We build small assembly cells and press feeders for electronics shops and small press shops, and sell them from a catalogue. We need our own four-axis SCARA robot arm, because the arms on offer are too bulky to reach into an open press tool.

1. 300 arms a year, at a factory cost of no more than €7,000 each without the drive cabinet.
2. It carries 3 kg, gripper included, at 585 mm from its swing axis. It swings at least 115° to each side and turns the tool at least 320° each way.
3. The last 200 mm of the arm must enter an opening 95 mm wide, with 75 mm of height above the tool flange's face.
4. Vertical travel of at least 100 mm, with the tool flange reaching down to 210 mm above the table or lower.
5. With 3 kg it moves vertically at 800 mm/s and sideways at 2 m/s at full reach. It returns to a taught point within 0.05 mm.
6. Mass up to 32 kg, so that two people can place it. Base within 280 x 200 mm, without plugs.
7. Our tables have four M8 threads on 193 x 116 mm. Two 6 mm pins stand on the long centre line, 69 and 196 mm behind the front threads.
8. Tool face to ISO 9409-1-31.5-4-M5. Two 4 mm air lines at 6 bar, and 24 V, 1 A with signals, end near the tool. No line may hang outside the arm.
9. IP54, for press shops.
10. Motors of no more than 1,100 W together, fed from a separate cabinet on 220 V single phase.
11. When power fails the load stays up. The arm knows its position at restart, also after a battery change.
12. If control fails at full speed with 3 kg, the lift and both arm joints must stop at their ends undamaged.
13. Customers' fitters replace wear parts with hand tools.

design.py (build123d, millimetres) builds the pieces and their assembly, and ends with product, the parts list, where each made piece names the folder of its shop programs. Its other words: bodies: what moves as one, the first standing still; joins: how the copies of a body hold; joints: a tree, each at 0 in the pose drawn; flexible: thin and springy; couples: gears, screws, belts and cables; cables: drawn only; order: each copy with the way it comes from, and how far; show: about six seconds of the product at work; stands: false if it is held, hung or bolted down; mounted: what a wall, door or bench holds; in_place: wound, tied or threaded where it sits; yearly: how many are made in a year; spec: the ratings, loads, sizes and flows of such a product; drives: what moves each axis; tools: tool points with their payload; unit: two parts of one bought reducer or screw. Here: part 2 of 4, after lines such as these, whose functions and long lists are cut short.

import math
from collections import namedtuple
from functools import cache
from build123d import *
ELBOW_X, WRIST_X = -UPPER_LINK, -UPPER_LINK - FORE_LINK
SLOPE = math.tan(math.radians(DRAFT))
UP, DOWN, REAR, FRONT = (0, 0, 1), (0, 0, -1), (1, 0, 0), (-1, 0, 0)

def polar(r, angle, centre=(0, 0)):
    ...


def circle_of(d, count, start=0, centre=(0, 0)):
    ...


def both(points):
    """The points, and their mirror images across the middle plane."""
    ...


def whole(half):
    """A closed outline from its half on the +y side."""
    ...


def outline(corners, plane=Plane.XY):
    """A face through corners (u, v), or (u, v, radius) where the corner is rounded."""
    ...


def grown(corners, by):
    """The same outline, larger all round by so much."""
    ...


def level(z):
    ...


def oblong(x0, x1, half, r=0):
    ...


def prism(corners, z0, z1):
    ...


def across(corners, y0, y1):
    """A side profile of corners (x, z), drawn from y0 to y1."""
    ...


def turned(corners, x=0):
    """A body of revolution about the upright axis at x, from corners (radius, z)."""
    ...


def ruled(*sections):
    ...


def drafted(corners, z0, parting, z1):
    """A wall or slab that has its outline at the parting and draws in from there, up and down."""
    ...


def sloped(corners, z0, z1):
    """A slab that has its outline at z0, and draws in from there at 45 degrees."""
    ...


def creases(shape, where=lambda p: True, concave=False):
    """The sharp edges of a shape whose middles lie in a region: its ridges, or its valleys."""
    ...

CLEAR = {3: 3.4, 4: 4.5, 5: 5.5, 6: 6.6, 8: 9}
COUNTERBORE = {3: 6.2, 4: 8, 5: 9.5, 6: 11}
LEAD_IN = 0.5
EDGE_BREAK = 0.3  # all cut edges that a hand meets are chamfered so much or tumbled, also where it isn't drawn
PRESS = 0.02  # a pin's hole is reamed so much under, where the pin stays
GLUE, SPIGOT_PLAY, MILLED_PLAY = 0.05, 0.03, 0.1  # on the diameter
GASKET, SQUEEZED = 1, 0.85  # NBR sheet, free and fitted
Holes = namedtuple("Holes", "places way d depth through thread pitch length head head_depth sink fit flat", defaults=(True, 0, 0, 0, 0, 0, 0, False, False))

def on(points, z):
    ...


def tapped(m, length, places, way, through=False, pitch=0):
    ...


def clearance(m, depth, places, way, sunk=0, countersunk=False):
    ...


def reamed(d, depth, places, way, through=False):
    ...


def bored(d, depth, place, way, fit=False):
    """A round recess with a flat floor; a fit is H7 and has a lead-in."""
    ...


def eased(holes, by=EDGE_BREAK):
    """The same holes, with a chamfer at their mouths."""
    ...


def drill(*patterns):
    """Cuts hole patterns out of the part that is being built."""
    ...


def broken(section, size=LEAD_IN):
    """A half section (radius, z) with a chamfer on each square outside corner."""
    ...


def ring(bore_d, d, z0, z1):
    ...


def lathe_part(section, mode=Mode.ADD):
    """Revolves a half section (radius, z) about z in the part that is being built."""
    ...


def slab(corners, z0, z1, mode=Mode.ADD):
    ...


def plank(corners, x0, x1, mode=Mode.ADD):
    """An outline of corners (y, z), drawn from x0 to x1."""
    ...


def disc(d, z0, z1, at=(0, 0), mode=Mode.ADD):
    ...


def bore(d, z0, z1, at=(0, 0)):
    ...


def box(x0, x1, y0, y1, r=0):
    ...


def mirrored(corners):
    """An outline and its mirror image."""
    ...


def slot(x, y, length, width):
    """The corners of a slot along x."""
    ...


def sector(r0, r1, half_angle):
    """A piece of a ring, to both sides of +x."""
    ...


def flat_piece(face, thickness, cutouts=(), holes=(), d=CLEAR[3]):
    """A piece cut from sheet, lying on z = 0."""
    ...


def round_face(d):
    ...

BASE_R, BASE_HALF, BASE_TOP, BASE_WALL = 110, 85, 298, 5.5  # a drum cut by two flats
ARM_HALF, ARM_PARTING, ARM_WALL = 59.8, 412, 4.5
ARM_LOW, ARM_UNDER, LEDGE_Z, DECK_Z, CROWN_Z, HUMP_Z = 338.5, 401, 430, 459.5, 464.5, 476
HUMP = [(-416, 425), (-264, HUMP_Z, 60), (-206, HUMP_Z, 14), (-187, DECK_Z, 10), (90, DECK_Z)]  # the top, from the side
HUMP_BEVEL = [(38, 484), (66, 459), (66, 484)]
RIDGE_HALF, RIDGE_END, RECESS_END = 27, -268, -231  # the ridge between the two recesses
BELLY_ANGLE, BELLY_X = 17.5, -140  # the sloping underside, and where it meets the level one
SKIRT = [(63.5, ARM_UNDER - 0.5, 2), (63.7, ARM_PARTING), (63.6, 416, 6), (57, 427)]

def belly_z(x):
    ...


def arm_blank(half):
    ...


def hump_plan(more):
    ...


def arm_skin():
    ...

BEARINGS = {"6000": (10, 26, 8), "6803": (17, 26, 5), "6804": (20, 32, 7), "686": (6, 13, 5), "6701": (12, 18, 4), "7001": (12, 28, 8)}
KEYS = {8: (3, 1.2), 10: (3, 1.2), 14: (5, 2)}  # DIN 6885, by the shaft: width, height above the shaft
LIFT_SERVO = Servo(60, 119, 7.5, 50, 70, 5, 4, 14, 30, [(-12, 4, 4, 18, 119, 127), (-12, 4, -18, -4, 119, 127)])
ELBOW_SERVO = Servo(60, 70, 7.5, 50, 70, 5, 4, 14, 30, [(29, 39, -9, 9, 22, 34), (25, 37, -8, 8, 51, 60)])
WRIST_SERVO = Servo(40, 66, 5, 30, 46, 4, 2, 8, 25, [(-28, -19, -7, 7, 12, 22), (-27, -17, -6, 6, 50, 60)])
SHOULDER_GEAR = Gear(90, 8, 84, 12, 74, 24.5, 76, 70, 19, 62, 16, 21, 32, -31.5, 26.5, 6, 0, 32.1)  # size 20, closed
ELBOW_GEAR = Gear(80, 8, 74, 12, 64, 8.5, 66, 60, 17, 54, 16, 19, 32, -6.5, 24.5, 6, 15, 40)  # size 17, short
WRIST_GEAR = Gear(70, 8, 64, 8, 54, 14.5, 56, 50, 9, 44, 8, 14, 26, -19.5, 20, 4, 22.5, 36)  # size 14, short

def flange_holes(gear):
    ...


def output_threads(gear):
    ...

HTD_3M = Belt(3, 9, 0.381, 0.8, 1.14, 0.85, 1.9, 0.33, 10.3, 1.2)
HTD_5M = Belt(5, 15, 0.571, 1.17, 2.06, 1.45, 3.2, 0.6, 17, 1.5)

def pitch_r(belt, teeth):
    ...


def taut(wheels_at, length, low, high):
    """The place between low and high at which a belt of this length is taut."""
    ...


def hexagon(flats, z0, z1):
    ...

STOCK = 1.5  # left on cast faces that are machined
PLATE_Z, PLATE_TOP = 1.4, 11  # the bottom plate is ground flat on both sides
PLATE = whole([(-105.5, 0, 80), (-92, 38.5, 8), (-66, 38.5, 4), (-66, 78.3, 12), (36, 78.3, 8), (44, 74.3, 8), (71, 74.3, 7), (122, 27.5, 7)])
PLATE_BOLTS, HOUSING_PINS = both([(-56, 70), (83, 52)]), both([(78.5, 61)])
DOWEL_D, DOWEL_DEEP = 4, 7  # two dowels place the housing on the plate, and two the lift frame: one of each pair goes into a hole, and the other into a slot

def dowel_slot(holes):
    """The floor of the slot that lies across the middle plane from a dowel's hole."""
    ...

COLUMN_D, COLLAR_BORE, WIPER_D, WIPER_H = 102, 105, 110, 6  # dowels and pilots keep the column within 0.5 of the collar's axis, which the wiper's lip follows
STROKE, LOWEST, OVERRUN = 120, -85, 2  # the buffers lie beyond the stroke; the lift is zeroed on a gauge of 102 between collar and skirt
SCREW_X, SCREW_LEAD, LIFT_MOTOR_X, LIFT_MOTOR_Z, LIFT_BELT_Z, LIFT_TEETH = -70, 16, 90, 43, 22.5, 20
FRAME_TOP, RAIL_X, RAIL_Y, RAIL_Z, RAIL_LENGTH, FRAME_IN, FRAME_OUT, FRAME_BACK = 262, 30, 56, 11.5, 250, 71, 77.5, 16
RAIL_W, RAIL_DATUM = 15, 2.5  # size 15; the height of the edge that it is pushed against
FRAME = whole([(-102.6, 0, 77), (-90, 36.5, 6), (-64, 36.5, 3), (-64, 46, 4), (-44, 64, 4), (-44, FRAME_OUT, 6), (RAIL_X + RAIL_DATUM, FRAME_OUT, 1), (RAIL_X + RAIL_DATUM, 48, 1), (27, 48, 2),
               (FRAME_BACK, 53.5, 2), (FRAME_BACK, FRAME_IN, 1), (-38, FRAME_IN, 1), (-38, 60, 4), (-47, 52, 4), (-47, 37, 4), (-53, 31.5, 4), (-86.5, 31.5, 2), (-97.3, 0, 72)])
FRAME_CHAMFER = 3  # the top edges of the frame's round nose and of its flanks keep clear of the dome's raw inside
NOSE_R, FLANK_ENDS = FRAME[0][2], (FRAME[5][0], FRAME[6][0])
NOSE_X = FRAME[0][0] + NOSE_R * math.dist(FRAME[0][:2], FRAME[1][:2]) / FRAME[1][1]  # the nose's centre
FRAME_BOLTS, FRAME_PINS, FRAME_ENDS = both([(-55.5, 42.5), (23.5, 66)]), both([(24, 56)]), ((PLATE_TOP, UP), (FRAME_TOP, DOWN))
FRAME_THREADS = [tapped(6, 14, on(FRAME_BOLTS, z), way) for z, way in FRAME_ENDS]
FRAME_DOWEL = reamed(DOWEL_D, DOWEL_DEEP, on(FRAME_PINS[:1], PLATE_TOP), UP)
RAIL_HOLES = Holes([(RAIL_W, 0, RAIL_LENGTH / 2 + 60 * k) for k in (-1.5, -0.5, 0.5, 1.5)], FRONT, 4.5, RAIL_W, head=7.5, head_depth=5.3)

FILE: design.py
RAIL_THREADS = tapped(4, RAIL_X - FRAME_BACK, both([(RAIL_X, RAIL_Y, RAIL_Z + z) for *_, z in RAIL_HOLES.places]), FRONT, through=True)
BLOCK_X, BLOCK_HALF, BLOCK_ZS, BLOCK_PITCH = RAIL_X + 28, 17, (133.5, 192.5), 26
BLOCK_THREADS = tapped(4, 5, [(28, i * BLOCK_PITCH / 2, j * BLOCK_PITCH / 2) for i in (1, -1) for j in (1, -1)], FRONT)
# On each side four lines hang in a loop of radius 41 to 46, from a clamp on the frame's wall to one on the far side of the carriage's opening; at the lift's lowest it is 10 above the belt guard.
# A clamp's z points away from its wall; each of its two slots squeezes a cable and a 4 mm line on it by 5%
CLAMP_THICK, CLAMP_HIGH, SQUEEZE, THIN, PAIRS = 13, 12, 0.95, 4, (6, 5)
OPENING, CLAMP_FLAT = oblong(-30.5, 30.5, 26, 6), 52.5  # in the carriage's floor; the flats outside, for the screw heads
FIXED_CLAMP, MOVING_CLAMP = (-11, FRAME_IN, 164), (-4.5, OPENING[0][1], 187)
FIXED_PLAN, FIXED_SLOTS, GUIDE_SLOTS = oblong(-26, 26, CLAMP_HIGH / 2), (21.5, 14), (-23.3, -17)  # the lines come up loosely through the guide
MOVING_PLAN, MOVING_SLOTS = oblong(-10, 20, CLAMP_HIGH / 2), (15, 7.5)
FIXED_THREADS, MOVING_THREADS = (tapped(3, 10.3, on(points, 0), UP) for points in ([(-9, 0), (7, 0)], [(0, 2), (-6.5, 2)]))
FIXED_CLAMPS, MOVING_CLAMPS = ([Plane((x, side * y, z), (side, 0, 0), (0, -math.copysign(1, side * y), 0)) for side in (1, -1)] for x, y, z in (FIXED_CLAMP, MOVING_CLAMP))


def through_wall(clamp, points, thick):
    """The places, outside its wall, of a clamp's screws, and the way in."""
    return [tuple(clamp.from_local_coords((x, y, -thick))) for x, y, *_ in points], tuple(clamp.z_dir)


FRAME_WALL, FLOOR_WALL = FRAME_OUT - FRAME_IN, CLAMP_FLAT + MOVING_CLAMP[1]
FRAME_CLAMP_HOLES = [clearance(3, FRAME_WALL, *through_wall(clamp, FIXED_THREADS.places, FRAME_WALL), countersunk=True) for clamp in FIXED_CLAMPS]
CARRIAGE_CLAMP_HOLES = [clearance(3, FLOOR_WALL, *through_wall(clamp, MOVING_THREADS.places, FLOOR_WALL)) for clamp in MOVING_CLAMPS]
KEY_HOLES = [Holes(*through_wall(clamp, [(-3.25, 2)], FRAME_OUT + MOVING_CLAMP[1]), 15, FRAME_WALL) for clamp in MOVING_CLAMPS]  # in the frame, to the carriage's clamp screws


def make_lift_frame():
    with BuildPart() as frame:
        slab(FRAME, PLATE_TOP, FRAME_TOP)
        slab(oblong(RAIL_X, RAIL_X + 5, RAIL_Y + RAIL_W / 2), PLATE_TOP, FRAME_TOP, Mode.SUBTRACT)
        bevel = [(-FRAME_CHAMFER, FRAME_TOP), (FRAME_CHAMFER, FRAME_TOP - 2 * FRAME_CHAMFER), (FRAME_CHAMFER, FRAME_TOP)]
        add(turned([(NOSE_R + out, z) for out, z in bevel], NOSE_X) & prism(oblong(-BASE_R, SCREW_X, FRAME_OUT), PLATE_TOP, BASE_TOP), mode=Mode.SUBTRACT)
        for side in (1, -1):
            plank([(side * (FRAME_OUT + out), z) for out, z in bevel], *FLANK_ENDS, Mode.SUBTRACT)
        extrude(dowel_slot(FRAME_DOWEL), DOWEL_DEEP, dir=DOWN, mode=Mode.SUBTRACT)
        drill(*FRAME_THREADS, FRAME_DOWEL, RAIL_THREADS, *FRAME_CLAMP_HOLES, *KEY_HOLES)
    return frame.part


def rail_section(play):
    half, waist = RAIL_W / 2 + play, 5.5 + play
    return whole([(0, half), (5, half), (7, waist), (9.5, waist), (11.5, half), (RAIL_W + play, half)])


def make_rail():
    with BuildPart() as rail:
        slab(rail_section(0), 0, RAIL_LENGTH)
        drill(RAIL_HOLES)
    return rail.part


def make_rail_block():
    with BuildPart() as block:
        slab(oblong(4.3, 28, BLOCK_HALF), -19.4, 19.4)
        slab(oblong(4.8, 27, BLOCK_HALF - 0.5, 1), -28.3, 28.3)  # end caps
        slab(rail_section(0.03), -31, 31, Mode.SUBTRACT)
        drill(BLOCK_THREADS)
    return block.part


def clamp_slots(places):
    """The stepped slots of a clamp: the ends of each step along x, and its depth."""
    return [(x - width / 2, x + width / 2, SQUEEZE * deep) for x, d in zip(places, PAIRS) for width, deep in ((d, d), (THIN, d + THIN))]


FIXED_CUTS, MOVING_CUTS = [*clamp_slots(FIXED_SLOTS), (FIXED_PLAN[0][0] - 1, GUIDE_SLOTS[1] + 2.8, PAIRS[0] + THIN + 0.3)], clamp_slots(MOVING_SLOTS)


def slotted_clamp(plan, cuts, screws):
    with BuildPart() as clamp:
        slab(plan, 0, CLAMP_THICK)
        for x0, x1, deep in cuts:
            slab(oblong(x0, x1, CLAMP_HIGH), 0, deep, Mode.SUBTRACT)
        drill(screws)
    return clamp.part


def make_cable_clamp():
    return slotted_clamp(MOVING_PLAN, MOVING_CUTS, MOVING_THREADS)


def make_frame_clamp():
    return slotted_clamp(FIXED_PLAN, FIXED_CUTS, FIXED_THREADS)


# Belt guard: a closed tube that keeps the lines on the floor and the loops off the belt. It is drawn along z, on its floor.
# Both ends lean forward at 45 degrees: the front one roofs the belt's port, and the rear one lets the motor slide forward for a new belt
GUARD_W, GUARD_H, GUARD_WALL, GUARD_EDGE, BELT_GUARD_X, BELT_GUARD_LENGTH = 45, 25, 2, 2.5, -23, 80
BELT_GUARD_HOLES = clearance(3, GUARD_WALL, [(0, GUARD_WALL, z) for z in (20, BELT_GUARD_LENGTH - 10)], (0, -1, 0))
BELT_GUARD_WAY = Holes([(0, GUARD_H, BELT_GUARD_HOLES.places[0][2])], (0, -1, 0), 6.5, GUARD_WALL)  # to the front screw


def make_belt_guard():
    section = box(-GUARD_W / 2, GUARD_W / 2, 0, GUARD_H, GUARD_EDGE)
    with BuildPart() as guard:
        slab(section, -GUARD_H, BELT_GUARD_LENGTH)
        slab(grown(section, -GUARD_WALL), -GUARD_H, BELT_GUARD_LENGTH, Mode.SUBTRACT)
        plank([(0, 0), (0, BELT_GUARD_LENGTH), (GUARD_H, BELT_GUARD_LENGTH - GUARD_H), (GUARD_H, -GUARD_H)], -GUARD_W, GUARD_W, Mode.INTERSECT)
        drill(BELT_GUARD_HOLES, BELT_GUARD_WAY)
    return guard.part


# Screw block and motor stand: both bridge the belt. Screw block and top plate float 0.5 on their screws,
# and are tightened with the carriage run to their end, so that the ball screw lines up with the rails
LEG_IN, LEG_OUT, TUNNEL_Z, THRUST_Z, SCREW_Z = 19.5, 30, 42.5, 45, 61
SCREW_BLOCK = whole([(SCREW_X - 19.5, 16, 8), (SCREW_X - 14, LEG_OUT, 4), (SCREW_X + 16, LEG_OUT, 4), (SCREW_X + 19.5, 20, 8)])
SCREW_BLOCK_TOP = SCREW_Z - 0.2  # the cap bears on the bearings
SCREW_BLOCK_BOLTS = both([(SCREW_X - 8.5, 24.8), (SCREW_X + 10.5, 24.8)])
SCREW_BLOCK_THREADS = tapped(5, 13, on(SCREW_BLOCK_BOLTS, PLATE_TOP), UP)
THRUST_SEAT, THRUST_LIP = bored(28, SCREW_BLOCK_TOP - THRUST_Z, (SCREW_X, 0, SCREW_BLOCK_TOP), DOWN, True), bored(24, THRUST_Z - TUNNEL_Z + 0.5, (SCREW_X, 0, THRUST_Z), DOWN)
CAP_PLAN, CAP_BORE, CAP_THICK, CAP_SCREWS = oblong(-17, 17, 24, 7), 23, 3, both([(-10, 17), (10, 17)])
CAP_THREADS = tapped(3, 8.5, [(SCREW_X + x, y, SCREW_BLOCK_TOP) for x, y in CAP_SCREWS], DOWN)
CAP_HOLES = clearance(3, CAP_THICK, on(CAP_SCREWS, CAP_THICK), DOWN, countersunk=True)
STAND_Z, STAND_LEG_END, STAND_PLAN = LIFT_MOTOR_Z - 8, LIFT_MOTOR_X + 21, oblong(LIFT_MOTOR_X - 30, LIFT_MOTOR_X + 30, LEG_OUT, 6)
# The feet slide under two screws, which a key reaches from above once the rear cover is off
STAND_FEET = whole([(LIFT_MOTOR_X, 43, 2), (LIFT_MOTOR_X + 15, 43, 6), (LIFT_MOTOR_X + 15, LEG_OUT, 5), (STAND_LEG_END, LEG_OUT)])
STAND_LEG = box(LIFT_MOTOR_X, STAND_LEG_END, 23, 45)  # the belt slips in between the legs and the pulley's flange
STAND_FOOT_Z, STAND_SLIDE, STAND_BOLTS = PLATE_TOP + 12, 2, both([(LIFT_MOTOR_X + 7.5, 36.5)])
STAND_SLOTS = [slot(x, y, CLEAR[6] + STAND_SLIDE, CLEAR[6]) for x, y in STAND_BOLTS]
STAND_PILOT = bored(LIFT_SERVO.pilot, 8.5, (LIFT_MOTOR_X, 0, LIFT_MOTOR_Z), DOWN, True)
LIFT_MOTOR_THREADS = tapped(5, LIFT_MOTOR_Z - STAND_Z, on(circle_of(LIFT_SERVO.pcd, 4, 45, (LIFT_MOTOR_X, 0)), LIFT_MOTOR_Z), DOWN, through=True)


def make_screw_block():
    with BuildPart() as block:
        slab(SCREW_BLOCK, PLATE_TOP, SCREW_BLOCK_TOP)
        slab(oblong(SCREW_X - 30, SCREW_X + 30, LEG_IN), PLATE_TOP, TUNNEL_Z, Mode.SUBTRACT)
        drill(THRUST_SEAT, THRUST_LIP, CAP_THREADS, SCREW_BLOCK_THREADS)
    return block.part


def make_bearing_cap():
    with BuildPart() as cap:
        slab(CAP_PLAN, 0, CAP_THICK)
        bore(CAP_BORE, 0, CAP_THICK)
        drill(CAP_HOLES)
    return cap.part


def make_motor_stand():
    with BuildPart() as stand:
        slab(STAND_PLAN, PLATE_TOP, LIFT_MOTOR_Z)
        slab(STAND_FEET, PLATE_TOP, STAND_FOOT_Z)
        extrude(outline(oblong(0, 140, 50), level(PLATE_TOP)) - [outline(leg, level(PLATE_TOP)) for leg in mirrored(STAND_LEG)], STAND_Z - PLATE_TOP, dir=UP, mode=Mode.SUBTRACT)
        for corners in STAND_SLOTS:
            slab(corners, PLATE_TOP, STAND_FOOT_Z, Mode.SUBTRACT)
        drill(STAND_PILOT, LIFT_MOTOR_THREADS)
    return stand.part


# Bottom and top plates
BUFFER_D, BUFFER_H, TOP_BUFFER_H, BUFFERS = 12, 16, 9, both([(65, 52)])  # they give 7 and 4 before metal meets metal; the lower pair takes an overrun of 10 J
PLATE_THICK, TOP_THICK = PLATE_TOP - PLATE_Z, 8
HOUSING_HOLES, FRAME_HOLES = (clearance(6, PLATE_THICK, on(points, PLATE_Z), UP, 6.2) for points in (PLATE_BOLTS, FRAME_BOLTS))
SCREW_BLOCK_HOLES = clearance(5, PLATE_THICK, on(SCREW_BLOCK_BOLTS, PLATE_Z), UP, 5.5)._replace(d=6, head=10)
STAND_THREADS = tapped(6, PLATE_THICK, on(STAND_BOLTS, PLATE_TOP), DOWN, through=True)
BELT_GUARD_THREADS = tapped(3, 6.8, [(BELT_GUARD_X + z, 0, PLATE_TOP) for *_, z in BELT_GUARD_HOLES.places], DOWN)
PLATE_DOWELS = reamed(DOWEL_D - PRESS, PLATE_THICK, on(FRAME_PINS + HOUSING_PINS, PLATE_TOP), DOWN, True)
TABLE_PINS = reamed(6, 6, on([(-15, 0), (112, 0)], PLATE_Z), UP)  # two pins in the table put the robot back in its place
# For a new belt the carriage is propped at the top, and the motor's stand is unscrewed and pushed 15 forward. The circlip and the washer that is the screw pulley's lower flange come out through
# this port, and the belt is drawn down off the pulley. Motor and belt then lift out over the sill; the pulleys stay on their shafts
BELT_PORT, PLUG_H, PLUG_TIGHT = oblong(SCREW_X - 19, BELT_GUARD_X - 2, 18, 18), 6, 0.3
CORD_D, CORD_GROOVE, CORD_Z = 2, grown(PLATE, -1.3), PLATE_Z + 2.5  # a cord in a rebate seals the plate to the housing
PLATE_STUDS = tapped(4, PLATE_THICK, on(BUFFERS, PLATE_TOP), DOWN, through=True)
# The partition stands between the carriage and the lines behind the rear cover, with two tongues in the bottom plate and two screws in the top plate. It is drawn with x across the robot and y up.
# The lines pass under it on the floor, and the lift motor stands in its arch, with room to be lifted over the sill
PARTITION_X, PARTITION_THICK, TONGUE_Y, TONGUE_W, TONGUE_LONG = 69.5, 2, 66, 5, 4
PARTITION_TOP, PARTITION_NECK = FRAME_TOP + TOP_THICK, 43
PARTITION_HALF = [(PARTITION_NECK, PARTITION_TOP, 3), (PARTITION_NECK, 248, 3), (61, 244, 5), (71, 185, 20), (71, PLATE_TOP),
                  *[(TONGUE_Y + side * TONGUE_W / 2, PLATE_TOP - down) for side, down in ((1, 0), (1, TONGUE_LONG), (-1, TONGUE_LONG), (-1, 0))], (61, PLATE_TOP), (61, 29, 3), (31.5, 29, 3), (31.5, 180, 8)]
PARTITION_SCREWS = [(side * 30, FRAME_TOP + TOP_THICK / 2) for side in (1, -1)]
TONGUE_HOLES = Holes(both([(PARTITION_X + PARTITION_THICK / 2, TONGUE_Y, PLATE_TOP)]), DOWN, 5.5, TONGUE_LONG + 1, False)
PARTITION_THREADS = tapped(4, 9, [(PARTITION_X, y, z) for y, z in PARTITION_SCREWS], FRONT)
TOP_PLATE = whole([(-87, 12, 10), (-64, 37, 9), (-64, 46, 4), (-38, 66, 20), (30, 73, 10), (56, 63, 10), (PARTITION_X, 57.8, 6)])
TOP_HOLES = clearance(6, TOP_THICK, on(FRAME_BOLTS, FRAME_TOP + TOP_THICK), DOWN)._replace(d=7)
TOP_STUDS = tapped(4, TOP_THICK, on(BUFFERS, FRAME_TOP + TOP_THICK), DOWN, through=True)
TOP_BORE, TOP_SEAT = bored(COLUMN_D + 4, TOP_THICK + 0.5, (0, 0, FRAME_TOP + TOP_THICK), DOWN), bored(26, TOP_THICK + 0.5, (SCREW_X, 0, FRAME_TOP + TOP_THICK), DOWN, True)


def make_bottom_plate():
    with BuildPart() as plate:
        slab(CORD_GROOVE, PLATE_Z, CORD_Z)
        slab(PLATE, CORD_Z, PLATE_TOP)
        slab(BELT_PORT, PLATE_Z, PLATE_TOP, Mode.SUBTRACT)
        drill(HOUSING_HOLES, FRAME_HOLES, SCREW_BLOCK_HOLES, STAND_THREADS, BELT_GUARD_THREADS, PLATE_DOWELS, TABLE_PINS, PLATE_STUDS, TONGUE_HOLES)
    return plate.part


def make_plate_seal():
    path = outline(grown(CORD_GROOVE, 0.4 * CORD_D), level(CORD_Z - CORD_D / 2)).outer_wire()
    with BuildPart() as cord:
        sweep(Plane(path @ 0, z_dir=path % 0) * round_face(CORD_D), path)
    return cord.part


def make_plate_plug():  # drawn free
    return flat_piece(outline(grown(BELT_PORT, PLUG_TIGHT)), PLUG_H)


def make_top_plate():
    with BuildPart() as plate:
        slab(TOP_PLATE, FRAME_TOP, FRAME_TOP + TOP_THICK)
        drill(TOP_BORE, TOP_SEAT, TOP_HOLES, TOP_STUDS, PARTITION_THREADS)
    return plate.part


def make_partition():
    face = outline([*PARTITION_HALF, *[(-y, *rest) for y, *rest in PARTITION_HALF[::-1]]])
    return flat_piece(face, PARTITION_THICK, holes=PARTITION_SCREWS, d=CLEAR[4] + 0.5)


def make_buffer(height):
    with BuildPart() as buffer:
        lathe_part([(0, -6), (2, -6), (2, 0), (BUFFER_D / 2, 0), (BUFFER_D / 2, height - 1), (BUFFER_D / 2 - 1, height), (0, height)])
    return buffer.part


def make_earth_terminal():
    with BuildPart() as terminal:
        disc(8, 0, 0.8)
        slab(oblong(3, 6, 2), 0, 0.8)
        slab(oblong(5, 9, 2, 1), 0, 12)
        bore(4.3, 0, 1)
    return terminal.part


# Ball screw 16 x 16: its thrust shoulder is z = 0
SCREW_LENGTH, LOCK_Z, NUT_D, NUT_FLANGE = FRAME_TOP - SCREW_Z, 36, 32, 10
SCREW_PULLEY_Z = [LIFT_BELT_Z + side * (HTD_5M.face / 2 + HTD_5M.flange) for side in (-1, 1)]  # with its washer it lies between a circlip and a shoulder
NUT_HOLES = clearance(4, NUT_FLANGE, [(*polar(21, a), -NUT_FLANGE) for a in (60, 120, 240, 300)], UP)


def make_key():  # DIN 6885 A 3 x 3 x 16, as it lies in the screw's end
    with BuildPart() as key:
        plank(oblong(-1.5, 1.5, 8, 1.5), -5 - KEYS[10][1], -2 - KEYS[10][1])
    return key.part


def make_ball_screw():
    clip, journal = (z - SCREW_Z for z in SCREW_PULLEY_Z)
    with BuildPart() as screw:
        lathe_part(broken([(0, clip - 2.5), (5, clip - 2.5), (5, journal), (6, journal), (6, 0), (8, 0), (8, SCREW_LENGTH), (5, SCREW_LENGTH), (5, SCREW_LENGTH + 11), (0, SCREW_LENGTH + 11)], 0.3))
        for z in (clip - 1.1, SCREW_LENGTH + 8):
            lathe_part(ring(9.6, 11, z, z + 1.1), Mode.SUBTRACT)
        add(Pos(0, 0, LIFT_BELT_Z - SCREW_Z) * make_key(), mode=Mode.SUBTRACT)
    return screw.part


def make_ball_nut():
    with BuildPart() as nut:
        disc(53, -NUT_FLANGE, 0)
        slab(oblong(-19, 19, 30), -NUT_FLANGE, 0, Mode.INTERSECT)
        lathe_part(broken(ring(0, NUT_D, -2, 28), 0.8))
        bore(16.1, -NUT_FLANGE, 28)
        drill(NUT_HOLES)
    return nut.part


def make_lock_nut():
    with BuildPart() as nut:
        hexagon(19, 0, 6)
        disc(16.5, 6, THRUST_Z - LOCK_Z)
        bore(12, 0, THRUST_Z - LOCK_Z)
    return nut.part


def make_circlip():  # DIN 471, 10 mm
    with BuildPart() as clip:
        disc(13.2, 0, 1)
        slab(oblong(3, 8, 3.5, 1.5), 0, 1)
        bore(9.6, 0, 1)
        slab(oblong(0, 9, 0.5), 0, 1, Mode.SUBTRACT)
    return clip.part


# Carriage
FLOOR_Z, COLUMN_Z, NUT_Z, BRACKET_Z, SPIGOT_H, COLUMN_BORE, COLUMN_PCD = 169, 189, 174, 186, 4, 80, 91
SPIGOT_D = COLUMN_BORE - MILLED_PLAY
CHEEK_LOW, CHEEK_TOP = PLATE_TOP + BUFFER_H - LOWEST + OVERRUN, FRAME_TOP - TOP_BUFFER_H - LOWEST - STROKE - OVERRUN
CHEEK_SEAT, CHEEK_STEP = BLOCK_X + 5.5, 64.5
SHOULDERS_Y = (RAIL_Y - BLOCK_HALF, BLOCK_HALF - RAIL_Y + 0.5)  # the first is pushed against its two rail blocks while the screws are tightened, which sets the column upright
CHEEK_IN, CHEEK_OUT, CHEEK_BACK, WEB_BACK = 32, RAIL_Y + BLOCK_HALF, 67.5, 57  # these faces pass the motor, the partition and the rear cover, and are milled
CHEEK_STOCK, SIDE_STOCK = STOCK + 1.1, 1.9  # at the parting, where the draft adds to it
CHEEK = [(44, CHEEK_IN - CHEEK_STOCK, 3), (44, 37, 2), (BLOCK_X - 4, 37, 2), (BLOCK_X - 4, CHEEK_OUT + SIDE_STOCK, 2),
         (CHEEK_BACK + CHEEK_STOCK, CHEEK_OUT + SIDE_STOCK, 2), (CHEEK_BACK + CHEEK_STOCK, CHEEK_IN - CHEEK_STOCK, 2)]
WEB, WEB_LOW = whole([(52, 24, 8), (45, 34), (WEB_BACK + CHEEK_STOCK, 35)]), 131  # the web ends above the belt guard
FLOOR_NECK, GUSSET_TOE, GUSSET_LOW = 36, 25, 137  # the floor passes between the rail blocks; under it a gusset on each side takes the arm's moment into the cheek
CARRIAGE_FLOOR = whole([(-50, 29), (-33, 41, 30), (-12, 54.3, 3), (8, 54.3, 2), (18, 48, 3), (33, 38.4, 30), (40, FLOOR_NECK), (56, FLOOR_NECK)])
GUSSET_FOOT, GUSSET_TIP = (box(x, CHEEK[0][0] + 5, CHEEK[0][1], FLOOR_NECK) for x in (GUSSET_TOE, CHEEK[0][0] + 2))
BRACKET = whole([(SCREW_X - 19.6, 8, 14), (SCREW_X - 14, 27, 8), (-46, 27)])
CHEEK_HOLES = [clearance(4, CHEEK_SEAT - BLOCK_X, both([(CHEEK_SEAT, RAIL_Y + dy, z + dz) for z in BLOCK_ZS for dz in (-BLOCK_PITCH / 2, BLOCK_PITCH / 2)]), FRONT) for dy in (-BLOCK_PITCH / 2, BLOCK_PITCH / 2)]
CHEEK_SPOTS = Holes([(CHEEK_BACK, y, z) for _, y, z in CHEEK_HOLES[0].places], FRONT, COUNTERBORE[4], CHEEK_BACK - CHEEK_SEAT, False, flat=True)
COLUMN_HOLES = clearance(6, COLUMN_Z - FLOOR_Z, on(circle_of(COLUMN_PCD, 8, 22.5), FLOOR_Z), UP)
NUT_STEP = oblong(SCREW_X - 30, SCREW_X + 19.7, 32)
NUT_SEAT = bored(NUT_D, BRACKET_Z - NUT_Z + 0.5, (SCREW_X, 0, NUT_Z), UP, True)
NUT_THREADS = tapped(4, BRACKET_Z - NUT_Z, [(SCREW_X + x, y, NUT_Z) for x, y, _ in NUT_HOLES.places], UP, through=True)
CARRIAGE_PARTING = FLOOR_Z - STOCK


@cache
def carriage_casting():
    top = COLUMN_Z + STOCK
    with BuildPart() as carriage:
        add([drafted(corners, CHEEK_LOW, CARRIAGE_PARTING, CHEEK_TOP) for corners in mirrored(CHEEK)])
        add(drafted(WEB, WEB_LOW, CARRIAGE_PARTING, CHEEK_TOP))
        add(drafted(CARRIAGE_FLOOR, CARRIAGE_PARTING, CARRIAGE_PARTING, top))
        add(drafted(BRACKET, CARRIAGE_PARTING, CARRIAGE_PARTING, BRACKET_Z))
        for foot, tip in zip(mirrored(GUSSET_FOOT), mirrored(grown(GUSSET_TIP, (GUSSET_LOW - CARRIAGE_PARTING) * SLOPE))):
            add(ruled(outline(foot, level(CARRIAGE_PARTING)), outline(tip, level(GUSSET_LOW))))
        lathe_part([(0, CARRIAGE_PARTING), (COLUMN_D / 2 + 0.4, CARRIAGE_PARTING), (COLUMN_D / 2 - 0.1, top), (COLUMN_BORE / 2 + 2, top), (COLUMN_BORE / 2 + STOCK, COLUMN_Z + SPIGOT_H), (0, COLUMN_Z + SPIGOT_H)])
        add(ruled(*[outline(grown(OPENING, -less), level(z)) for z, less in ((CARRIAGE_PARTING, STOCK + 0.8), (COLUMN_Z + SPIGOT_H, STOCK))]), mode=Mode.SUBTRACT)
    return carriage.part


COLUMN_FACE = whole([(-60, 60), (30, 60), (30, 46, 6), (42.5, 38, 6), (42.5, 30.5, 6), (51.6, 22, 6)])  # faced round the column
UNDER_FACE = whole([(-100, 66), (GUSSET_TOE - STOCK, 66), (GUSSET_TOE - STOCK, 27.5), (45.7, 27.5, 7), (51.6, 22, 7)])  # faced up to the gussets, and between them


def make_carriage():
    with BuildPart() as carriage:
        add(carriage_casting())
        slab(UNDER_FACE, CARRIAGE_PARTING - 1, FLOOR_Z, Mode.SUBTRACT)
        slab(COLUMN_FACE, COLUMN_Z, COLUMN_Z + 10, Mode.SUBTRACT)
        lathe_part([(0, COLUMN_Z), (SPIGOT_D / 2, COLUMN_Z), (SPIGOT_D / 2, COLUMN_Z + SPIGOT_H - LEAD_IN), (SPIGOT_D / 2 - LEAD_IN, COLUMN_Z + SPIGOT_H), (0, COLUMN_Z + SPIGOT_H)])
        slab(OPENING, CARRIAGE_PARTING, COLUMN_Z + SPIGOT_H, Mode.SUBTRACT)
        slab(NUT_STEP, CARRIAGE_PARTING, NUT_Z, Mode.SUBTRACT)
        seats = [box(BLOCK_X - 6, BLOCK_X, y, math.copysign(80, y)) for y in SHOULDERS_Y]
        back = whole([(WEB_BACK, CHEEK_IN), (CHEEK_BACK, CHEEK_IN), (CHEEK_BACK, CHEEK_STEP), (CHEEK_SEAT, CHEEK_STEP), (CHEEK_SEAT, CHEEK_OUT), (BLOCK_X - 6, CHEEK_OUT), (BLOCK_X - 6, 80), (80, 80)])
        for corners in [*seats, back, *mirrored(box(-30, 25, CLAMP_FLAT, 60))]:
            slab(corners, CHEEK_LOW, CHEEK_TOP, Mode.SUBTRACT)
        drill(CHEEK_SPOTS, *CHEEK_HOLES, COLUMN_HOLES, NUT_SEAT, NUT_THREADS, *CARRIAGE_CLAMP_HOLES)
    return carriage.part


# Column: a tube that is thinned between its bolting ends
COLUMN_TOP, COLUMN_WALL, COLUMN_END, HEAD_PCD = 402, 4, 16, 90
COLUMN_LENGTH = COLUMN_TOP - COLUMN_Z
COLUMN_RAMP = (COLUMN_D / 2 - COLUMN_WALL - COLUMN_BORE / 2) / math.tan(math.radians(25))
COLUMN = broken([*ring(COLUMN_BORE, COLUMN_D, 0, COLUMN_LENGTH), (COLUMN_BORE / 2, COLUMN_LENGTH - COLUMN_END), (COLUMN_D / 2 - COLUMN_WALL, COLUMN_LENGTH - COLUMN_END - COLUMN_RAMP),
                 (COLUMN_D / 2 - COLUMN_WALL, COLUMN_END + COLUMN_RAMP), (COLUMN_BORE / 2, COLUMN_END)])
HEAD_SCREWS = both([polar(HEAD_PCD / 2, angle) for angle in (45, 105, 165)])
COLUMN_THREADS = [tapped(6, 11.5, on(circle_of(COLUMN_PCD, 8, 22.5), 0), UP), tapped(5, 10, on(HEAD_SCREWS, COLUMN_LENGTH), DOWN)]
MARK_W = 3  # of the zero marks
COLUMN_MARK = bored(MARK_W, 5, (COLUMN_D / 2 + MARK_W / 2 - 0.5, 0, COLUMN_LENGTH), DOWN)  # the shoulder's, above the wiper's track


def make_column():
    with BuildPart() as column:
        lathe_part(COLUMN)
        drill(*COLUMN_THREADS, COLUMN_MARK)
    return column.part


# ---------------------------------------------------------------- Shoulder drive, in the column: all of it

SHOULDER_Z, HEAD_LOW, STATOR_Z, STATOR_D, STACK, WINDING, STATOR_ROOM = 411, 339, 358, 70, 18, 5, 68
HEAD_BODY, HEAD_SPIGOT, CAP_PCD, CAP_LOW, CAP_TOP = COLUMN_BORE - 0.6, COLUMN_BORE - MILLED_PLAY, 73.8, 335, 341
SHOULDER_OUT, SHOULDER_IN = SHOULDER_Z + SHOULDER_GEAR.out_z, SHOULDER_Z + SHOULDER_GEAR.in_z
LAND_TOP, HEAD_D = COLUMN_TOP + 5, 108  # the seal runs on the flange, and reaches it over a cone
STOP, STOP_TOP = (SHOULDER_GEAR.d / 2 + 0.3, HEAD_D / 2 - 1.5, 8), SHOULDER_Z + 13.5  # the shoulder's stop is what is left of a rim on the head

COLUMN_HEAD = broken([(STATOR_ROOM / 2, HEAD_LOW), (HEAD_BODY / 2, HEAD_LOW), (HEAD_BODY / 2, COLUMN_TOP - 12), (HEAD_SPIGOT / 2, COLUMN_TOP - 11), (HEAD_SPIGOT / 2, COLUMN_TOP),
                      (HEAD_D / 2, COLUMN_TOP), (HEAD_D / 2, LAND_TOP), (STOP[1], SHOULDER_Z), (STOP[1], STOP_TOP), (STOP[0], STOP_TOP), (STOP[0], SHOULDER_Z),
                      (SHOULDER_GEAR.body / 2, SHOULDER_Z), (SHOULDER_GEAR.body / 2, SHOULDER_Z - SHOULDER_GEAR.deep - 1),
                      ((STATOR_D + GLUE) / 2, SHOULDER_Z - SHOULDER_GEAR.deep - 4), ((STATOR_D + GLUE) / 2, STATOR_Z), (STATOR_ROOM / 2, STATOR_Z)])
HEAD_HOLES = clearance(5, SHOULDER_Z - COLUMN_TOP, on(HEAD_SCREWS, SHOULDER_Z), DOWN, 5.3)
HEAD_THREADS = tapped(3, SHOULDER_Z - COLUMN_TOP, [(x, y, SHOULDER_Z) for x, y, _ in flange_holes(SHOULDER_GEAR).places], DOWN, through=True)
CAP_SEAT_THREADS = tapped(3, 7.5, on(circle_of(CAP_PCD, 4, 45), HEAD_LOW), UP)
ROTOR_BORE, ROTOR_D, CUP_BORE, RING_Z, RING_BORE, RING_D, READER_X = 40, 49.8, 33, 346, 36, 44.5, -20.5
ROTOR_SHAFT = broken([(CUP_BORE / 2, RING_Z), ((RING_BORE - GLUE) / 2, RING_Z), ((RING_BORE - GLUE) / 2, RING_Z + 4), ((ROTOR_BORE - GLUE) / 2, RING_Z + 4), ((ROTOR_BORE - GLUE) / 2, STATOR_Z + STACK), (22, STATOR_Z + STACK),
                      (22, SHOULDER_IN + 3), (SHOULDER_GEAR.in_d / 2, SHOULDER_IN + 3), (SHOULDER_GEAR.in_d / 2, SHOULDER_IN), (SHOULDER_GEAR.bore / 2, SHOULDER_IN), (SHOULDER_GEAR.bore / 2, SHOULDER_IN - 3), (CUP_BORE / 2, SHOULDER_IN - 3)], 0.3)
ROTOR_HOLES = clearance(3, 3, on(circle_of(SHOULDER_GEAR.in_pcd, SHOULDER_GEAR.in_screws), SHOULDER_IN - 3), UP)
GUARD_D, GUARD_BORE, GUARD_Z, GUARD_TOP = 19, 17, 337, 431
ENCODER_CAP = broken([(GUARD_BORE / 2, CAP_LOW), (HEAD_BODY / 2, CAP_LOW), (HEAD_BODY / 2, HEAD_LOW), ((STATOR_ROOM - SPIGOT_PLAY) / 2, HEAD_LOW), ((STATOR_ROOM - SPIGOT_PLAY) / 2, CAP_TOP), (12, CAP_TOP), (12, CAP_TOP + 8),
                      ((GUARD_D + GLUE) / 2, CAP_TOP + 8), ((GUARD_D + GLUE) / 2, GUARD_Z), (GUARD_BORE / 2, GUARD_Z)])
ENCODER_CAP_HOLES = clearance(3, HEAD_LOW - CAP_LOW, on(circle_of(CAP_PCD, 4, 45), CAP_LOW), UP)
READER_HOLES = clearance(3, CAP_TOP - CAP_LOW, on(both([(READER_X, 8.5)]), CAP_LOW), UP)
READER_THREADS = tapped(3, 4.5, on(both([(0, 8.5)]), 0), UP, through=True)
LEAD_Y, LEAD_D, SLEEVE_D = -28.5, 6, 8  # the motor's lead is bonded into a stiff sleeve, which holds it 2 clear of the encoder ring up to the winding
SLEEVE_H = STATOR_Z - WINDING - 0.5 - CAP_LOW
SLEEVE = [(LEAD_D / 2, -3), (5.5, -3), (5.5, 0), ((SLEEVE_D - GLUE) / 2, 0), ((SLEEVE_D - GLUE) / 2, SLEEVE_H), (LEAD_D / 2, SLEEVE_H)]
LEAD_HOLES = Holes(on([(READER_X, 0), (0, LEAD_Y)], CAP_LOW), UP, SLEEVE_D, CAP_TOP - CAP_LOW)
CAP_EARTH_R, CAP_EARTH_ANGLE = 22.5, 80
CAP_EARTH = tapped(4, CAP_TOP - CAP_LOW, on([polar(CAP_EARTH_R, CAP_EARTH_ANGLE)], CAP_LOW), UP, through=True)


def make_column_head():
    with BuildPart() as head:
        lathe_part(COLUMN_HEAD)
        extrude(level(SHOULDER_Z) * (round_face(HEAD_D) - sector(STOP[0] - 1, STOP[1] + 1, STOP[2])), STOP_TOP - SHOULDER_Z, dir=UP, mode=Mode.SUBTRACT)
        drill(HEAD_HOLES, HEAD_THREADS, CAP_SEAT_THREADS)
    return head.part


def make_stator():
    with BuildPart() as stator:
        lathe_part([(25.5, 0), (26.5, 0), (26.5, -WINDING, 1.5), (33, -WINDING, 1.5), (33, 0), (STATOR_D / 2, 0), (STATOR_D / 2, STACK), (33, STACK), (33, STACK + WINDING, 1.5), (26.5, STACK + WINDING, 1.5), (26.5, STACK), (25.5, STACK)])
    return stator.part


def make_rotor_shaft():
    with BuildPart() as shaft:
        lathe_part(ROTOR_SHAFT)
        drill(ROTOR_HOLES)
    return shaft.part


def make_encoder_cap():
    with BuildPart() as cap:
        lathe_part(ENCODER_CAP)
        drill(ENCODER_CAP_HOLES, READER_HOLES, LEAD_HOLES, CAP_EARTH)
    return cap.part


def make_encoder_reader():
    with BuildPart() as reader:
        slab(oblong(-6, 6, 12, 1.5), 0, 4.5)
        drill(READER_THREADS)
    return reader.part


def make_lead_sleeve():
    with BuildPart() as sleeve:
        lathe_part(SLEEVE)
    return sleeve.part


def make_tube(d, bore_d, length):
    with BuildPart() as tube:
        lathe_part(ring(bore_d, d, 0, length))
    return tube.part


def make_shoulder_guard_tube():
    return make_tube(GUARD_D, GUARD_BORE, GUARD_TOP - GUARD_Z)


# ---------------------------------------------------------------- Upper arm

LID_THICK = 3
LID_SEAT = LID_THICK + SQUEEZED  # flush lids lie so deep
SHOULDER_ROOM, SHOULDER_WAY, SHOULDER_DECK = 55, 44, SHOULDER_OUT + 6
SEAL_D, SEAL_H = 119, 8
SEAL_SEAT = bored(SEAL_D, SEAL_H + 0.5, (0, 0, ARM_UNDER), UP, True)
SHOULDER_CEILING, SHOULDER_PILOT = bored(92, 3, (0, 0, SHOULDER_OUT - 5), UP), bored(SHOULDER_GEAR.out_d, 2, (0, 0, SHOULDER_OUT - 2), UP, True)
DECK_SPOT = bored(72, 3, (0, 0, SHOULDER_DECK + 3), DOWN)
SHOULDER_HOLES = clearance(3, SHOULDER_DECK - SHOULDER_OUT, [(x, y, SHOULDER_DECK) for x, y, _ in output_threads(SHOULDER_GEAR).places], DOWN)
DECK_TOP, DECK_EARTH = SHOULDER_DECK - 1, tapped(4, SHOULDER_DECK - SHOULDER_OUT, [(0, 26.5, SHOULDER_DECK)], DOWN, through=True)
LUG, LUG_Z = (47, SHOULDER_ROOM + 2, 6), SHOULDER_Z + 1.5  # a cast lug with a buffer on each side meets the head's stop 2 degrees past the range
# At full speed the arm with 3 kg brings 15 J and the rotor 7 J. A block takes 26 J at 55% of its length, with 4.3 kN, of which 68 N m pass through the gear
LUG_BUFFER = (46.5, 54.5, 34, STOP_TOP - LUG_Z)  # radii, angle, height
PRY_HALF, PRY_DEEP, PRY_UNDER = 6, 2.5, 4  # a notch in the far edge of each lid on top lets a blade under it, outside the gasket's band
SHOULDER_LID_D, SHOULDER_LID_BORE, SHOULDER_LID_SCREWS = 92, 76, circle_of(84, 4, 45)
SHOULDER_LID_SEAT = eased(bored(SHOULDER_LID_D + 0.4, LID_SEAT, (0, 0, CROWN_Z), DOWN))
SHOULDER_LID_THREADS = tapped(3, 7, on(SHOULDER_LID_SCREWS, CROWN_Z - LID_SEAT), DOWN, through=True)
HATCH_X, HATCH, HATCH_WINDOW, HATCH_SCREWS = -149.5, oblong(-28.5, 28.5, 50, 7), oblong(-21.5, 21.5, 42, 5), both([(-18, 46), (18, 46)])
HATCH_THREADS = tapped(3, 7, [(HATCH_X + x, y, DECK_Z - LID_SEAT) for x, y in HATCH_SCREWS], DOWN, through=True)
BOARD_Z, BOARD_THICK, BOARD, BOARD_SCREWS = 427, 1.6, oblong(-19, 19, 39.5, 3), both([(-14.5, 35), (14.5, 35)])
BOARD_PAD_Y = 30  # the board's ends lie on two pads of the arm
HOLDER_Y = 1.5  # the holder for an AA cell leaves room for the supercapacitor at one end
HOLDER_PEGS = [(-6, HOLDER_Y - 23.25), (6, HOLDER_Y + 23.25)]
BOARD_THREADS = tapped(3, 6, [(HATCH_X + x, y, BOARD_Z) for x, y in BOARD_SCREWS], DOWN, through=True)
ELBOW_Z, ELBOW_FLOOR = 352, 361  # the gear's seat and the floor above it
ELBOW_OUT, ELBOW_IN = ELBOW_Z - ELBOW_GEAR.out_z, ELBOW_Z - ELBOW_GEAR.in_z
ELBOW_RECESS, ELBOW_BORE = bored(ELBOW_GEAR.d + 1, ELBOW_Z - ARM_LOW, (ELBOW_X, 0, ARM_LOW), UP), bored(ELBOW_GEAR.body, ELBOW_FLOOR - ELBOW_Z + 0.5, (ELBOW_X, 0, ELBOW_Z), UP, True)
ELBOW_THREADS = tapped(3, ELBOW_FLOOR - ELBOW_Z, [(ELBOW_X + x, y, ELBOW_Z) for x, y, _ in flange_holes(ELBOW_GEAR).places], UP, through=True)
FACE_SEAL, FACE_SEAL_DEEP = (84, 90), 2
BELT_FLOOR, BELT_CUTTER = ELBOW_FLOOR - STOCK, 60  # under the elbow's belt the floor is milled, from the gear's bore and from the belly window
BELT_FLOORS = [oblong(x0, x1, 36, BELT_CUTTER / 2) for x0, x1 in ((ELBOW_X - BELT_CUTTER / 2, -288), (-301, -215))]
BRIDGE_Z, BRIDGE_TOP, ELBOW_GUARD_D, ELBOW_GUARD_BORE = 388, 401, BEARINGS["6701"][0] - GLUE, 11  # the bridge carries the through shaft's upper bearing
BRIDGE_SPOT, BRIDGE_SEAT = bored(36, 3, (ELBOW_X, 0, BRIDGE_Z - 3), UP), bored(26, 5.5, (ELBOW_X, 0, BRIDGE_Z), UP, True)
GUARD_SEAT = Holes([(ELBOW_X, 0, BRIDGE_Z + 5.5)], UP, ELBOW_GUARD_D + GLUE, BRIDGE_TOP - BRIDGE_Z - 5.5, fit=True)
MOTOR_Z, MOTOR_PLATE, LEDGE_IN, LEDGE_TOP = 391, 5, 31, 399  # both motors hang on ledges
ELBOW_BELT_Z, WRIST_BELT_Z, PULLEY_TEETH, ELBOW_TEETH = 366.5, 379, 30, 44
PULLEY_R = pitch_r(HTD_3M, PULLEY_TEETH)


def elbow_wheels(x):
    return [(x, 0, PULLEY_R), (ELBOW_X, 0, pitch_r(HTD_3M, ELBOW_TEETH))]


ELBOW_MOTOR_X, WRIST_MOTOR_X = taut(elbow_wheels, 342, -260, -200), ELBOW_X + (210 - PULLEY_TEETH * HTD_3M.pitch) / 2
ELBOW_WHEELS, WRIST_WHEELS = elbow_wheels(ELBOW_MOTOR_X), [(x, 0, PULLEY_R) for x in (ELBOW_X, WRIST_MOTOR_X)]
ELBOW_PLATE_SCREWS, WRIST_PLATE_SCREWS = both([(-17, 35.5), (17, 35.5)]), both([(9.5, 35.5), (17, 35.5)])
LEDGE_THREADS = tapped(4, LEDGE_TOP - MOTOR_Z, [(at + x, y, MOTOR_Z) for at, screws in ((ELBOW_MOTOR_X, ELBOW_PLATE_SCREWS), (WRIST_MOTOR_X, WRIST_PLATE_SCREWS)) for x, y in screws], UP, through=True)
BELLY_WINDOW, LEDGE_FACE = oblong(-281, -164, 42, 6), oblong(-281, -189, 41.7, 6.5)
LEDGE_WAY = [(x, math.copysign(LEDGE_IN, y), r) for x, y, r in LEDGE_FACE]  # the ledges' edges are milled, since the elbow motor slides between them
BELLY_AT = -219.5
BELLY = Plane(Pos(BELLY_AT, 0, belly_z(BELLY_AT) - 0.5) * Rot(0, -BELLY_ANGLE, 0))  # the cover's seat
BELLY_COVER, BELLY_SCREWS = oblong(-71, 71, 50, 8), both([(x, 46) for x in (-58, 0, 58)])
BELLY_THREADS = tapped(3, 7, [tuple(BELLY.from_local_coords((x, y, 0))) for x, y in BELLY_SCREWS], tuple(BELLY.z_dir))
MARK_DEEP, ARM_MARK = 8, oblong(ELBOW_X - 62, ELBOW_X - 46.3, MARK_W / 2, MARK_W / 2)  # the elbow's zero mark
SKIRT_MARK = bored(MARK_W, 6, (SKIRT[0][0], 0, ARM_UNDER), UP)  # the shoulder's


def shifted(corners, x):
    return [(p[0] + x, *p[1:]) for p in corners]


@cache
def arm_room():
    wall, roof = ARM_WALL, DECK_Z - ARM_WALL
    with BuildPart() as ridge:
        add(across(grown([(HUMP[0][0], 390), *HUMP, (HUMP[-1][0], 390)], -wall), -90, 90))
        add(ruled(outline(hump_plan(4 - wall), level(400)), outline(hump_plan(-1 - wall), level(485))), mode=Mode.INTERSECT)
        fillet([e for e in creases(ridge.part, lambda p: p.Z > 424 and -405 < p.X < RECESS_END + 6 and abs(p.Y) < 79) if abs((e % 0.5).Z) < 0.5], 4.5)
        slab(oblong(-425, 90, 76), 320, LEDGE_Z - wall)
        slab(oblong(-440, 70, 74), 320, 500, Mode.INTERSECT)
        fillet(creases(ridge.part, lambda p: p.X < -200, concave=True), 8)
    with BuildPart() as room:
        add(arm_blank(ARM_HALF - wall))
        add(across([(-440, ELBOW_FLOOR), (-302, ELBOW_FLOOR, 40), (-159, ARM_UNDER + wall, 40), (90, ARM_UNDER + wall), (90, 500), (-440, 500)], -90, 90), mode=Mode.INTERSECT)
        fillet(creases(room.part, lambda p: p.Z < ARM_PARTING - 3), 6)
        add(ridge.part, mode=Mode.INTERSECT)
        for side in (1, -1):
            plank([(side * (y - 0.7 * wall), z - 0.75 * wall) for y, z in HUMP_BEVEL], -300, -170, Mode.SUBTRACT)
        slab(oblong(-320, -270, 38), ELBOW_FLOOR, 385)  # way of the belts
        seal_wall = SEAL_D / 2 + wall
        lathe_part([(0, 390), (seal_wall, 390), (seal_wall, ARM_PARTING + 1), (ARM_HALF, ARM_PARTING + 8), (ARM_HALF, DECK_TOP, 3), (38, DECK_TOP), (36, SHOULDER_DECK + STOCK), (0, SHOULDER_DECK + STOCK)], Mode.SUBTRACT)
        lathe_part([(0, ARM_UNDER - 3), (SHOULDER_ROOM, ARM_UNDER - 3), (SHOULDER_ROOM, SHOULDER_OUT - 2 - STOCK), (SHOULDER_WAY / 2, SHOULDER_OUT - 2 - STOCK), (SHOULDER_WAY / 2, SHOULDER_DECK + 4), (0, SHOULDER_DECK + 4)])
        extrude(Pos(0, 0, LUG_Z) * Rot(0, 0, 180) * sector(*LUG), SHOULDER_OUT - LUG_Z, dir=UP, mode=Mode.SUBTRACT)
        disc(SHOULDER_LID_D + 9, roof - 1.4, roof + 1, mode=Mode.SUBTRACT)
        disc(SHOULDER_LID_BORE, roof - 3, CROWN_Z + 3)
        slab(shifted(grown(HATCH, 6), HATCH_X), roof - 6.4, 470, Mode.SUBTRACT)
        slab(shifted(HATCH_WINDOW, HATCH_X), roof - 8, DECK_Z + 3)
        for corners in mirrored(box(HATCH_X - 20, HATCH_X + 20, BOARD_PAD_Y, 70, 5)):
            slab(corners, BOARD_Z - 6, BOARD_Z + STOCK, Mode.SUBTRACT)
        for corners in mirrored(box(-280, -199, LEDGE_IN - STOCK, 70, 4)):
            slab(corners, MOTOR_Z - STOCK, LEDGE_TOP, Mode.SUBTRACT)
        for corners in mirrored(box(-236, -190, 42, 70, 3)):
            slab(corners, 370, MOTOR_Z, Mode.SUBTRACT)
        add([prism(BELLY_WINDOW, 340, MOTOR_Z - STOCK), prism(oblong(-199, -164, 42, 6), 380, 408), prism(oblong(-230, -180, LEDGE_IN - STOCK), 380, 408)])
        slab(oblong(ELBOW_X - 13, ELBOW_X + 13, 70), BRIDGE_Z + 2, BRIDGE_Z + 8, Mode.SUBTRACT)
        disc(35, BRIDGE_Z - STOCK, BRIDGE_TOP, (ELBOW_X, 0), Mode.SUBTRACT)
        add(turned([(0, ARM_LOW - 3), (38, ARM_LOW - 3), (38, ELBOW_Z - 2), (30, ELBOW_Z - 2), (30, ELBOW_FLOOR + 2), (0, ELBOW_FLOOR + 2)], ELBOW_X))
    return room.part


@cache
def arm_outside():
    with BuildPart() as outside:
        add(arm_skin())
        extrude(outline(BELLY_COVER, BELLY.offset(-STOCK)), 7, dir=UP)
    return outside.part


BELLY_FACE, HATCH_SEAT = oblong(-71.5, 72, 70, 6.5), shifted(grown(HATCH, 0.2), HATCH_X)


def make_upper_arm():
    with BuildPart() as arm:
        add(arm_outside())
        add(arm_room(), mode=Mode.SUBTRACT)
        extrude(outline(BELLY_FACE, BELLY), 16, dir=-BELLY.z_dir, mode=Mode.SUBTRACT)
        bore(140, ARM_UNDER - 2, ARM_UNDER)
        slab(LEDGE_FACE, MOTOR_Z - 3, MOTOR_Z, Mode.SUBTRACT)
        slab(LEDGE_WAY, MOTOR_Z, LEDGE_TOP + STOCK, Mode.SUBTRACT)
        slab(HATCH_SEAT, DECK_Z - LID_SEAT, DECK_Z + 1, Mode.SUBTRACT)
        add(sloped(grown(HATCH_SEAT, 2 * EDGE_BREAK), DECK_Z + EDGE_BREAK, DECK_Z - 2 * EDGE_BREAK), mode=Mode.SUBTRACT)
        slab(shifted(grown(HATCH_WINDOW, -0.5), HATCH_X), BOARD_Z, BOARD_Z + 3, Mode.SUBTRACT)
        add(turned(ring(*FACE_SEAL, ARM_LOW - 1, ARM_LOW + FACE_SEAL_DEEP), ELBOW_X), mode=Mode.SUBTRACT)
        for corners in BELT_FLOORS:
            slab(corners, BELT_FLOOR, BELT_FLOOR + 4, Mode.SUBTRACT)
        slab(ARM_MARK, ARM_LOW - 1, ARM_LOW + MARK_DEEP, Mode.SUBTRACT)
        drill(SKIRT_MARK, SEAL_SEAT, SHOULDER_CEILING, SHOULDER_PILOT, DECK_SPOT, SHOULDER_HOLES, DECK_EARTH, SHOULDER_LID_SEAT, SHOULDER_LID_THREADS, HATCH_THREADS, BOARD_THREADS)
        drill(ELBOW_RECESS, ELBOW_BORE, ELBOW_THREADS, BRIDGE_SPOT, BRIDGE_SEAT, GUARD_SEAT, LEDGE_THREADS, BELLY_THREADS)
    return arm.part


def lid_holes(points):
    return clearance(3, LID_THICK, on(points, LID_THICK), DOWN, countersunk=True)


def flush_lid(face, screws):
    with BuildPart() as lid:
        extrude(face, LID_THICK, dir=UP)
        drill(lid_holes(screws))
    return lid.part


def pried(face, deep):
    edge = face.bounding_box().max.Y
    return (face - outline(box(-PRY_HALF, PRY_HALF, edge - deep, edge + 5, 1))).face()


SHOULDER_LID_FACE, HATCH_FACE = pried(round_face(SHOULDER_LID_D), PRY_DEEP), pried(outline(HATCH), PRY_DEEP)


def make_shoulder_lid():
    return flush_lid(SHOULDER_LID_FACE, SHOULDER_LID_SCREWS)


def make_shoulder_gasket():
    return flat_piece(pried(round_face(SHOULDER_LID_D), PRY_UNDER), GASKET, [round_face(SHOULDER_LID_BORE)], SHOULDER_LID_SCREWS)


def make_hatch():
    return flush_lid(HATCH_FACE, HATCH_SCREWS)


def make_hatch_gasket():
    return flat_piece(pried(outline(HATCH), PRY_UNDER), GASKET, [outline(HATCH_WINDOW)], HATCH_SCREWS)


def make_battery_board():
    return flat_piece(outline(BOARD), BOARD_THICK, [Pos(at) * round_face(2.64) for at in HOLDER_PEGS], BOARD_SCREWS, 3.2)


# Belly cover: its joint face is z = 0, and the bulge hangs below it round the elbow motor's pulley
BELLY_THICK, BULGE_X, BULGE_DEEP, BULGE_HALF = 3.2, 10, 29, 38
BELLY_HOLES = clearance(3, BELLY_THICK, on(BELLY_SCREWS, -BELLY_THICK), UP, countersunk=True)


def bulge(less):
    slope, top = math.tan(math.radians(BELLY_ANGLE + 0.6)), 12
    with BuildPart() as body:
        add(across(grown([(BULGE_X - (BULGE_DEEP + top) / slope, top), (BULGE_X, -BULGE_DEEP), (BULGE_X + (BULGE_DEEP + top) * slope, top)], -less), -50, 50))
        plank(grown([(-BULGE_HALF - 2, top + 5), (-BULGE_HALF + 3, -BULGE_DEEP - 5), (BULGE_HALF - 3, -BULGE_DEEP - 5), (BULGE_HALF + 2, top + 5)], -less), -140, 40, Mode.INTERSECT)
        fillet([e for e in body.edges() if e.center().Z < top - less - 1], 6.5 - less)
    return body.part


def belly_outside():
    with BuildPart() as outside:
        add(bulge(0))
        slab(oblong(-140, 140, 60), -1, 20, Mode.SUBTRACT)
        slab(oblong(-140, -70, 60), -10, 20, Mode.SUBTRACT)
        add(drafted(BELLY_COVER, -BELLY_THICK, STOCK, STOCK))
    return outside.part


def belly_room():
    return bulge(3.5) & prism(oblong(-62, 60, 60), -40, 5)


def make_belly_cover():
    with BuildPart() as cover:
        add(belly_outside())
        add(belly_room(), mode=Mode.SUBTRACT)
        slab(oblong(-80, 80, 60), 0, 5, Mode.SUBTRACT)
        drill(BELLY_HOLES)
    return cover.part


def make_belly_gasket():
    return flat_piece(outline(grown(BELLY_COVER, -0.3)), GASKET, [outline(oblong(-64.5, 58, 42, 6))], BELLY_SCREWS)


# Motor plates: they slide so far each way on their screws to tighten the belts. Before the screws go in, both are pushed 5 forward, and the belts slip over the pulleys' flanges
ELBOW_SLIDE, WRIST_SLIDE, BELT_SLACK = 2, 1.5, 5
ELBOW_PLATE = whole([(-29, 30, 4), (-26, 30.5), (-26, 41, 4), (30, 41, 4)])
WRIST_PLATE = whole([(-21, 21, 4), (3.5, 21, 3), (3.5, 40.5, 6.5), (22.5, 40.5, 3), (22.5, 32), (20.5, 30)])
ELBOW_PLATE_SLOTS = [slot(x, y, CLEAR[4] + 2 * ELBOW_SLIDE, CLEAR[4]) for x, y in ELBOW_PLATE_SCREWS]
WRIST_PLATE_SLOTS = [slot((x0 + x1) / 2, y, x1 - x0 + CLEAR[4] + 2 * WRIST_SLIDE, CLEAR[4]) for (x0, y), (x1, _) in zip(WRIST_PLATE_SCREWS, WRIST_PLATE_SCREWS[2:])]


def plate_threads(motor):
    return tapped(motor.screw, MOTOR_PLATE, on(circle_of(motor.pcd, motor.screws, 45), MOTOR_PLATE), DOWN, through=True)


def plate_pilot(motor):
    return bored(motor.pilot, MOTOR_PLATE + 0.5, (0, 0, MOTOR_PLATE), DOWN, True)


def motor_plate(corners, slots, motor):
    with BuildPart() as plate:
        slab(corners, 0, MOTOR_PLATE)
        for cutout in slots:
            slab(cutout, 0, MOTOR_PLATE, Mode.SUBTRACT)
        drill(plate_pilot(motor), plate_threads(motor))
    return plate.part


def make_elbow_motor_plate():
    return motor_plate(ELBOW_PLATE, ELBOW_PLATE_SLOTS, ELBOW_SERVO)


def make_wrist_motor_plate():
    return motor_plate(WRIST_PLATE, WRIST_PLATE_SLOTS, WRIST_SERVO)


# The pulleys on the gears sit on z = 0, the end of the input shaft. A bearing inside each, in the belt's plane, centres the input and takes the belt's pull and the gear's thrust.
# The pulleys are of steel, like the rings; their seats are ground to N6, and each outer ring lies between a shoulder and a retaining ring
ELBOW_SEAT, TIP_SEAT, GROOVE_LAND = 31.98, 12.985, 1.5
ELBOW_HUB, ELBOW_WEB, ELBOW_SEAT_Z = (18, -2), 2, 5  # the hub's radius and lower face; the bearing lies over the screws' heads
ELBOW_RETAINER_Z = ELBOW_SEAT_Z + BEARINGS["6804"][2]
ELBOW_TEETH_Z = (ELBOW_BELT_Z - HTD_3M.face / 2 - ELBOW_IN, ELBOW_RETAINER_Z + GROOVE_LAND)
ELBOW_PULLEY_HOLES = clearance(3, ELBOW_WEB, on(circle_of(ELBOW_GEAR.in_pcd, ELBOW_GEAR.in_screws), ELBOW_WEB), DOWN)
ELBOW_INPUT_SEAL, WRIST_INPUT_SEAL = (ELBOW_GEAR.in_d, ELBOW_GEAR.mouth, 4), (WRIST_GEAR.in_d, WRIST_GEAR.mouth, 5)
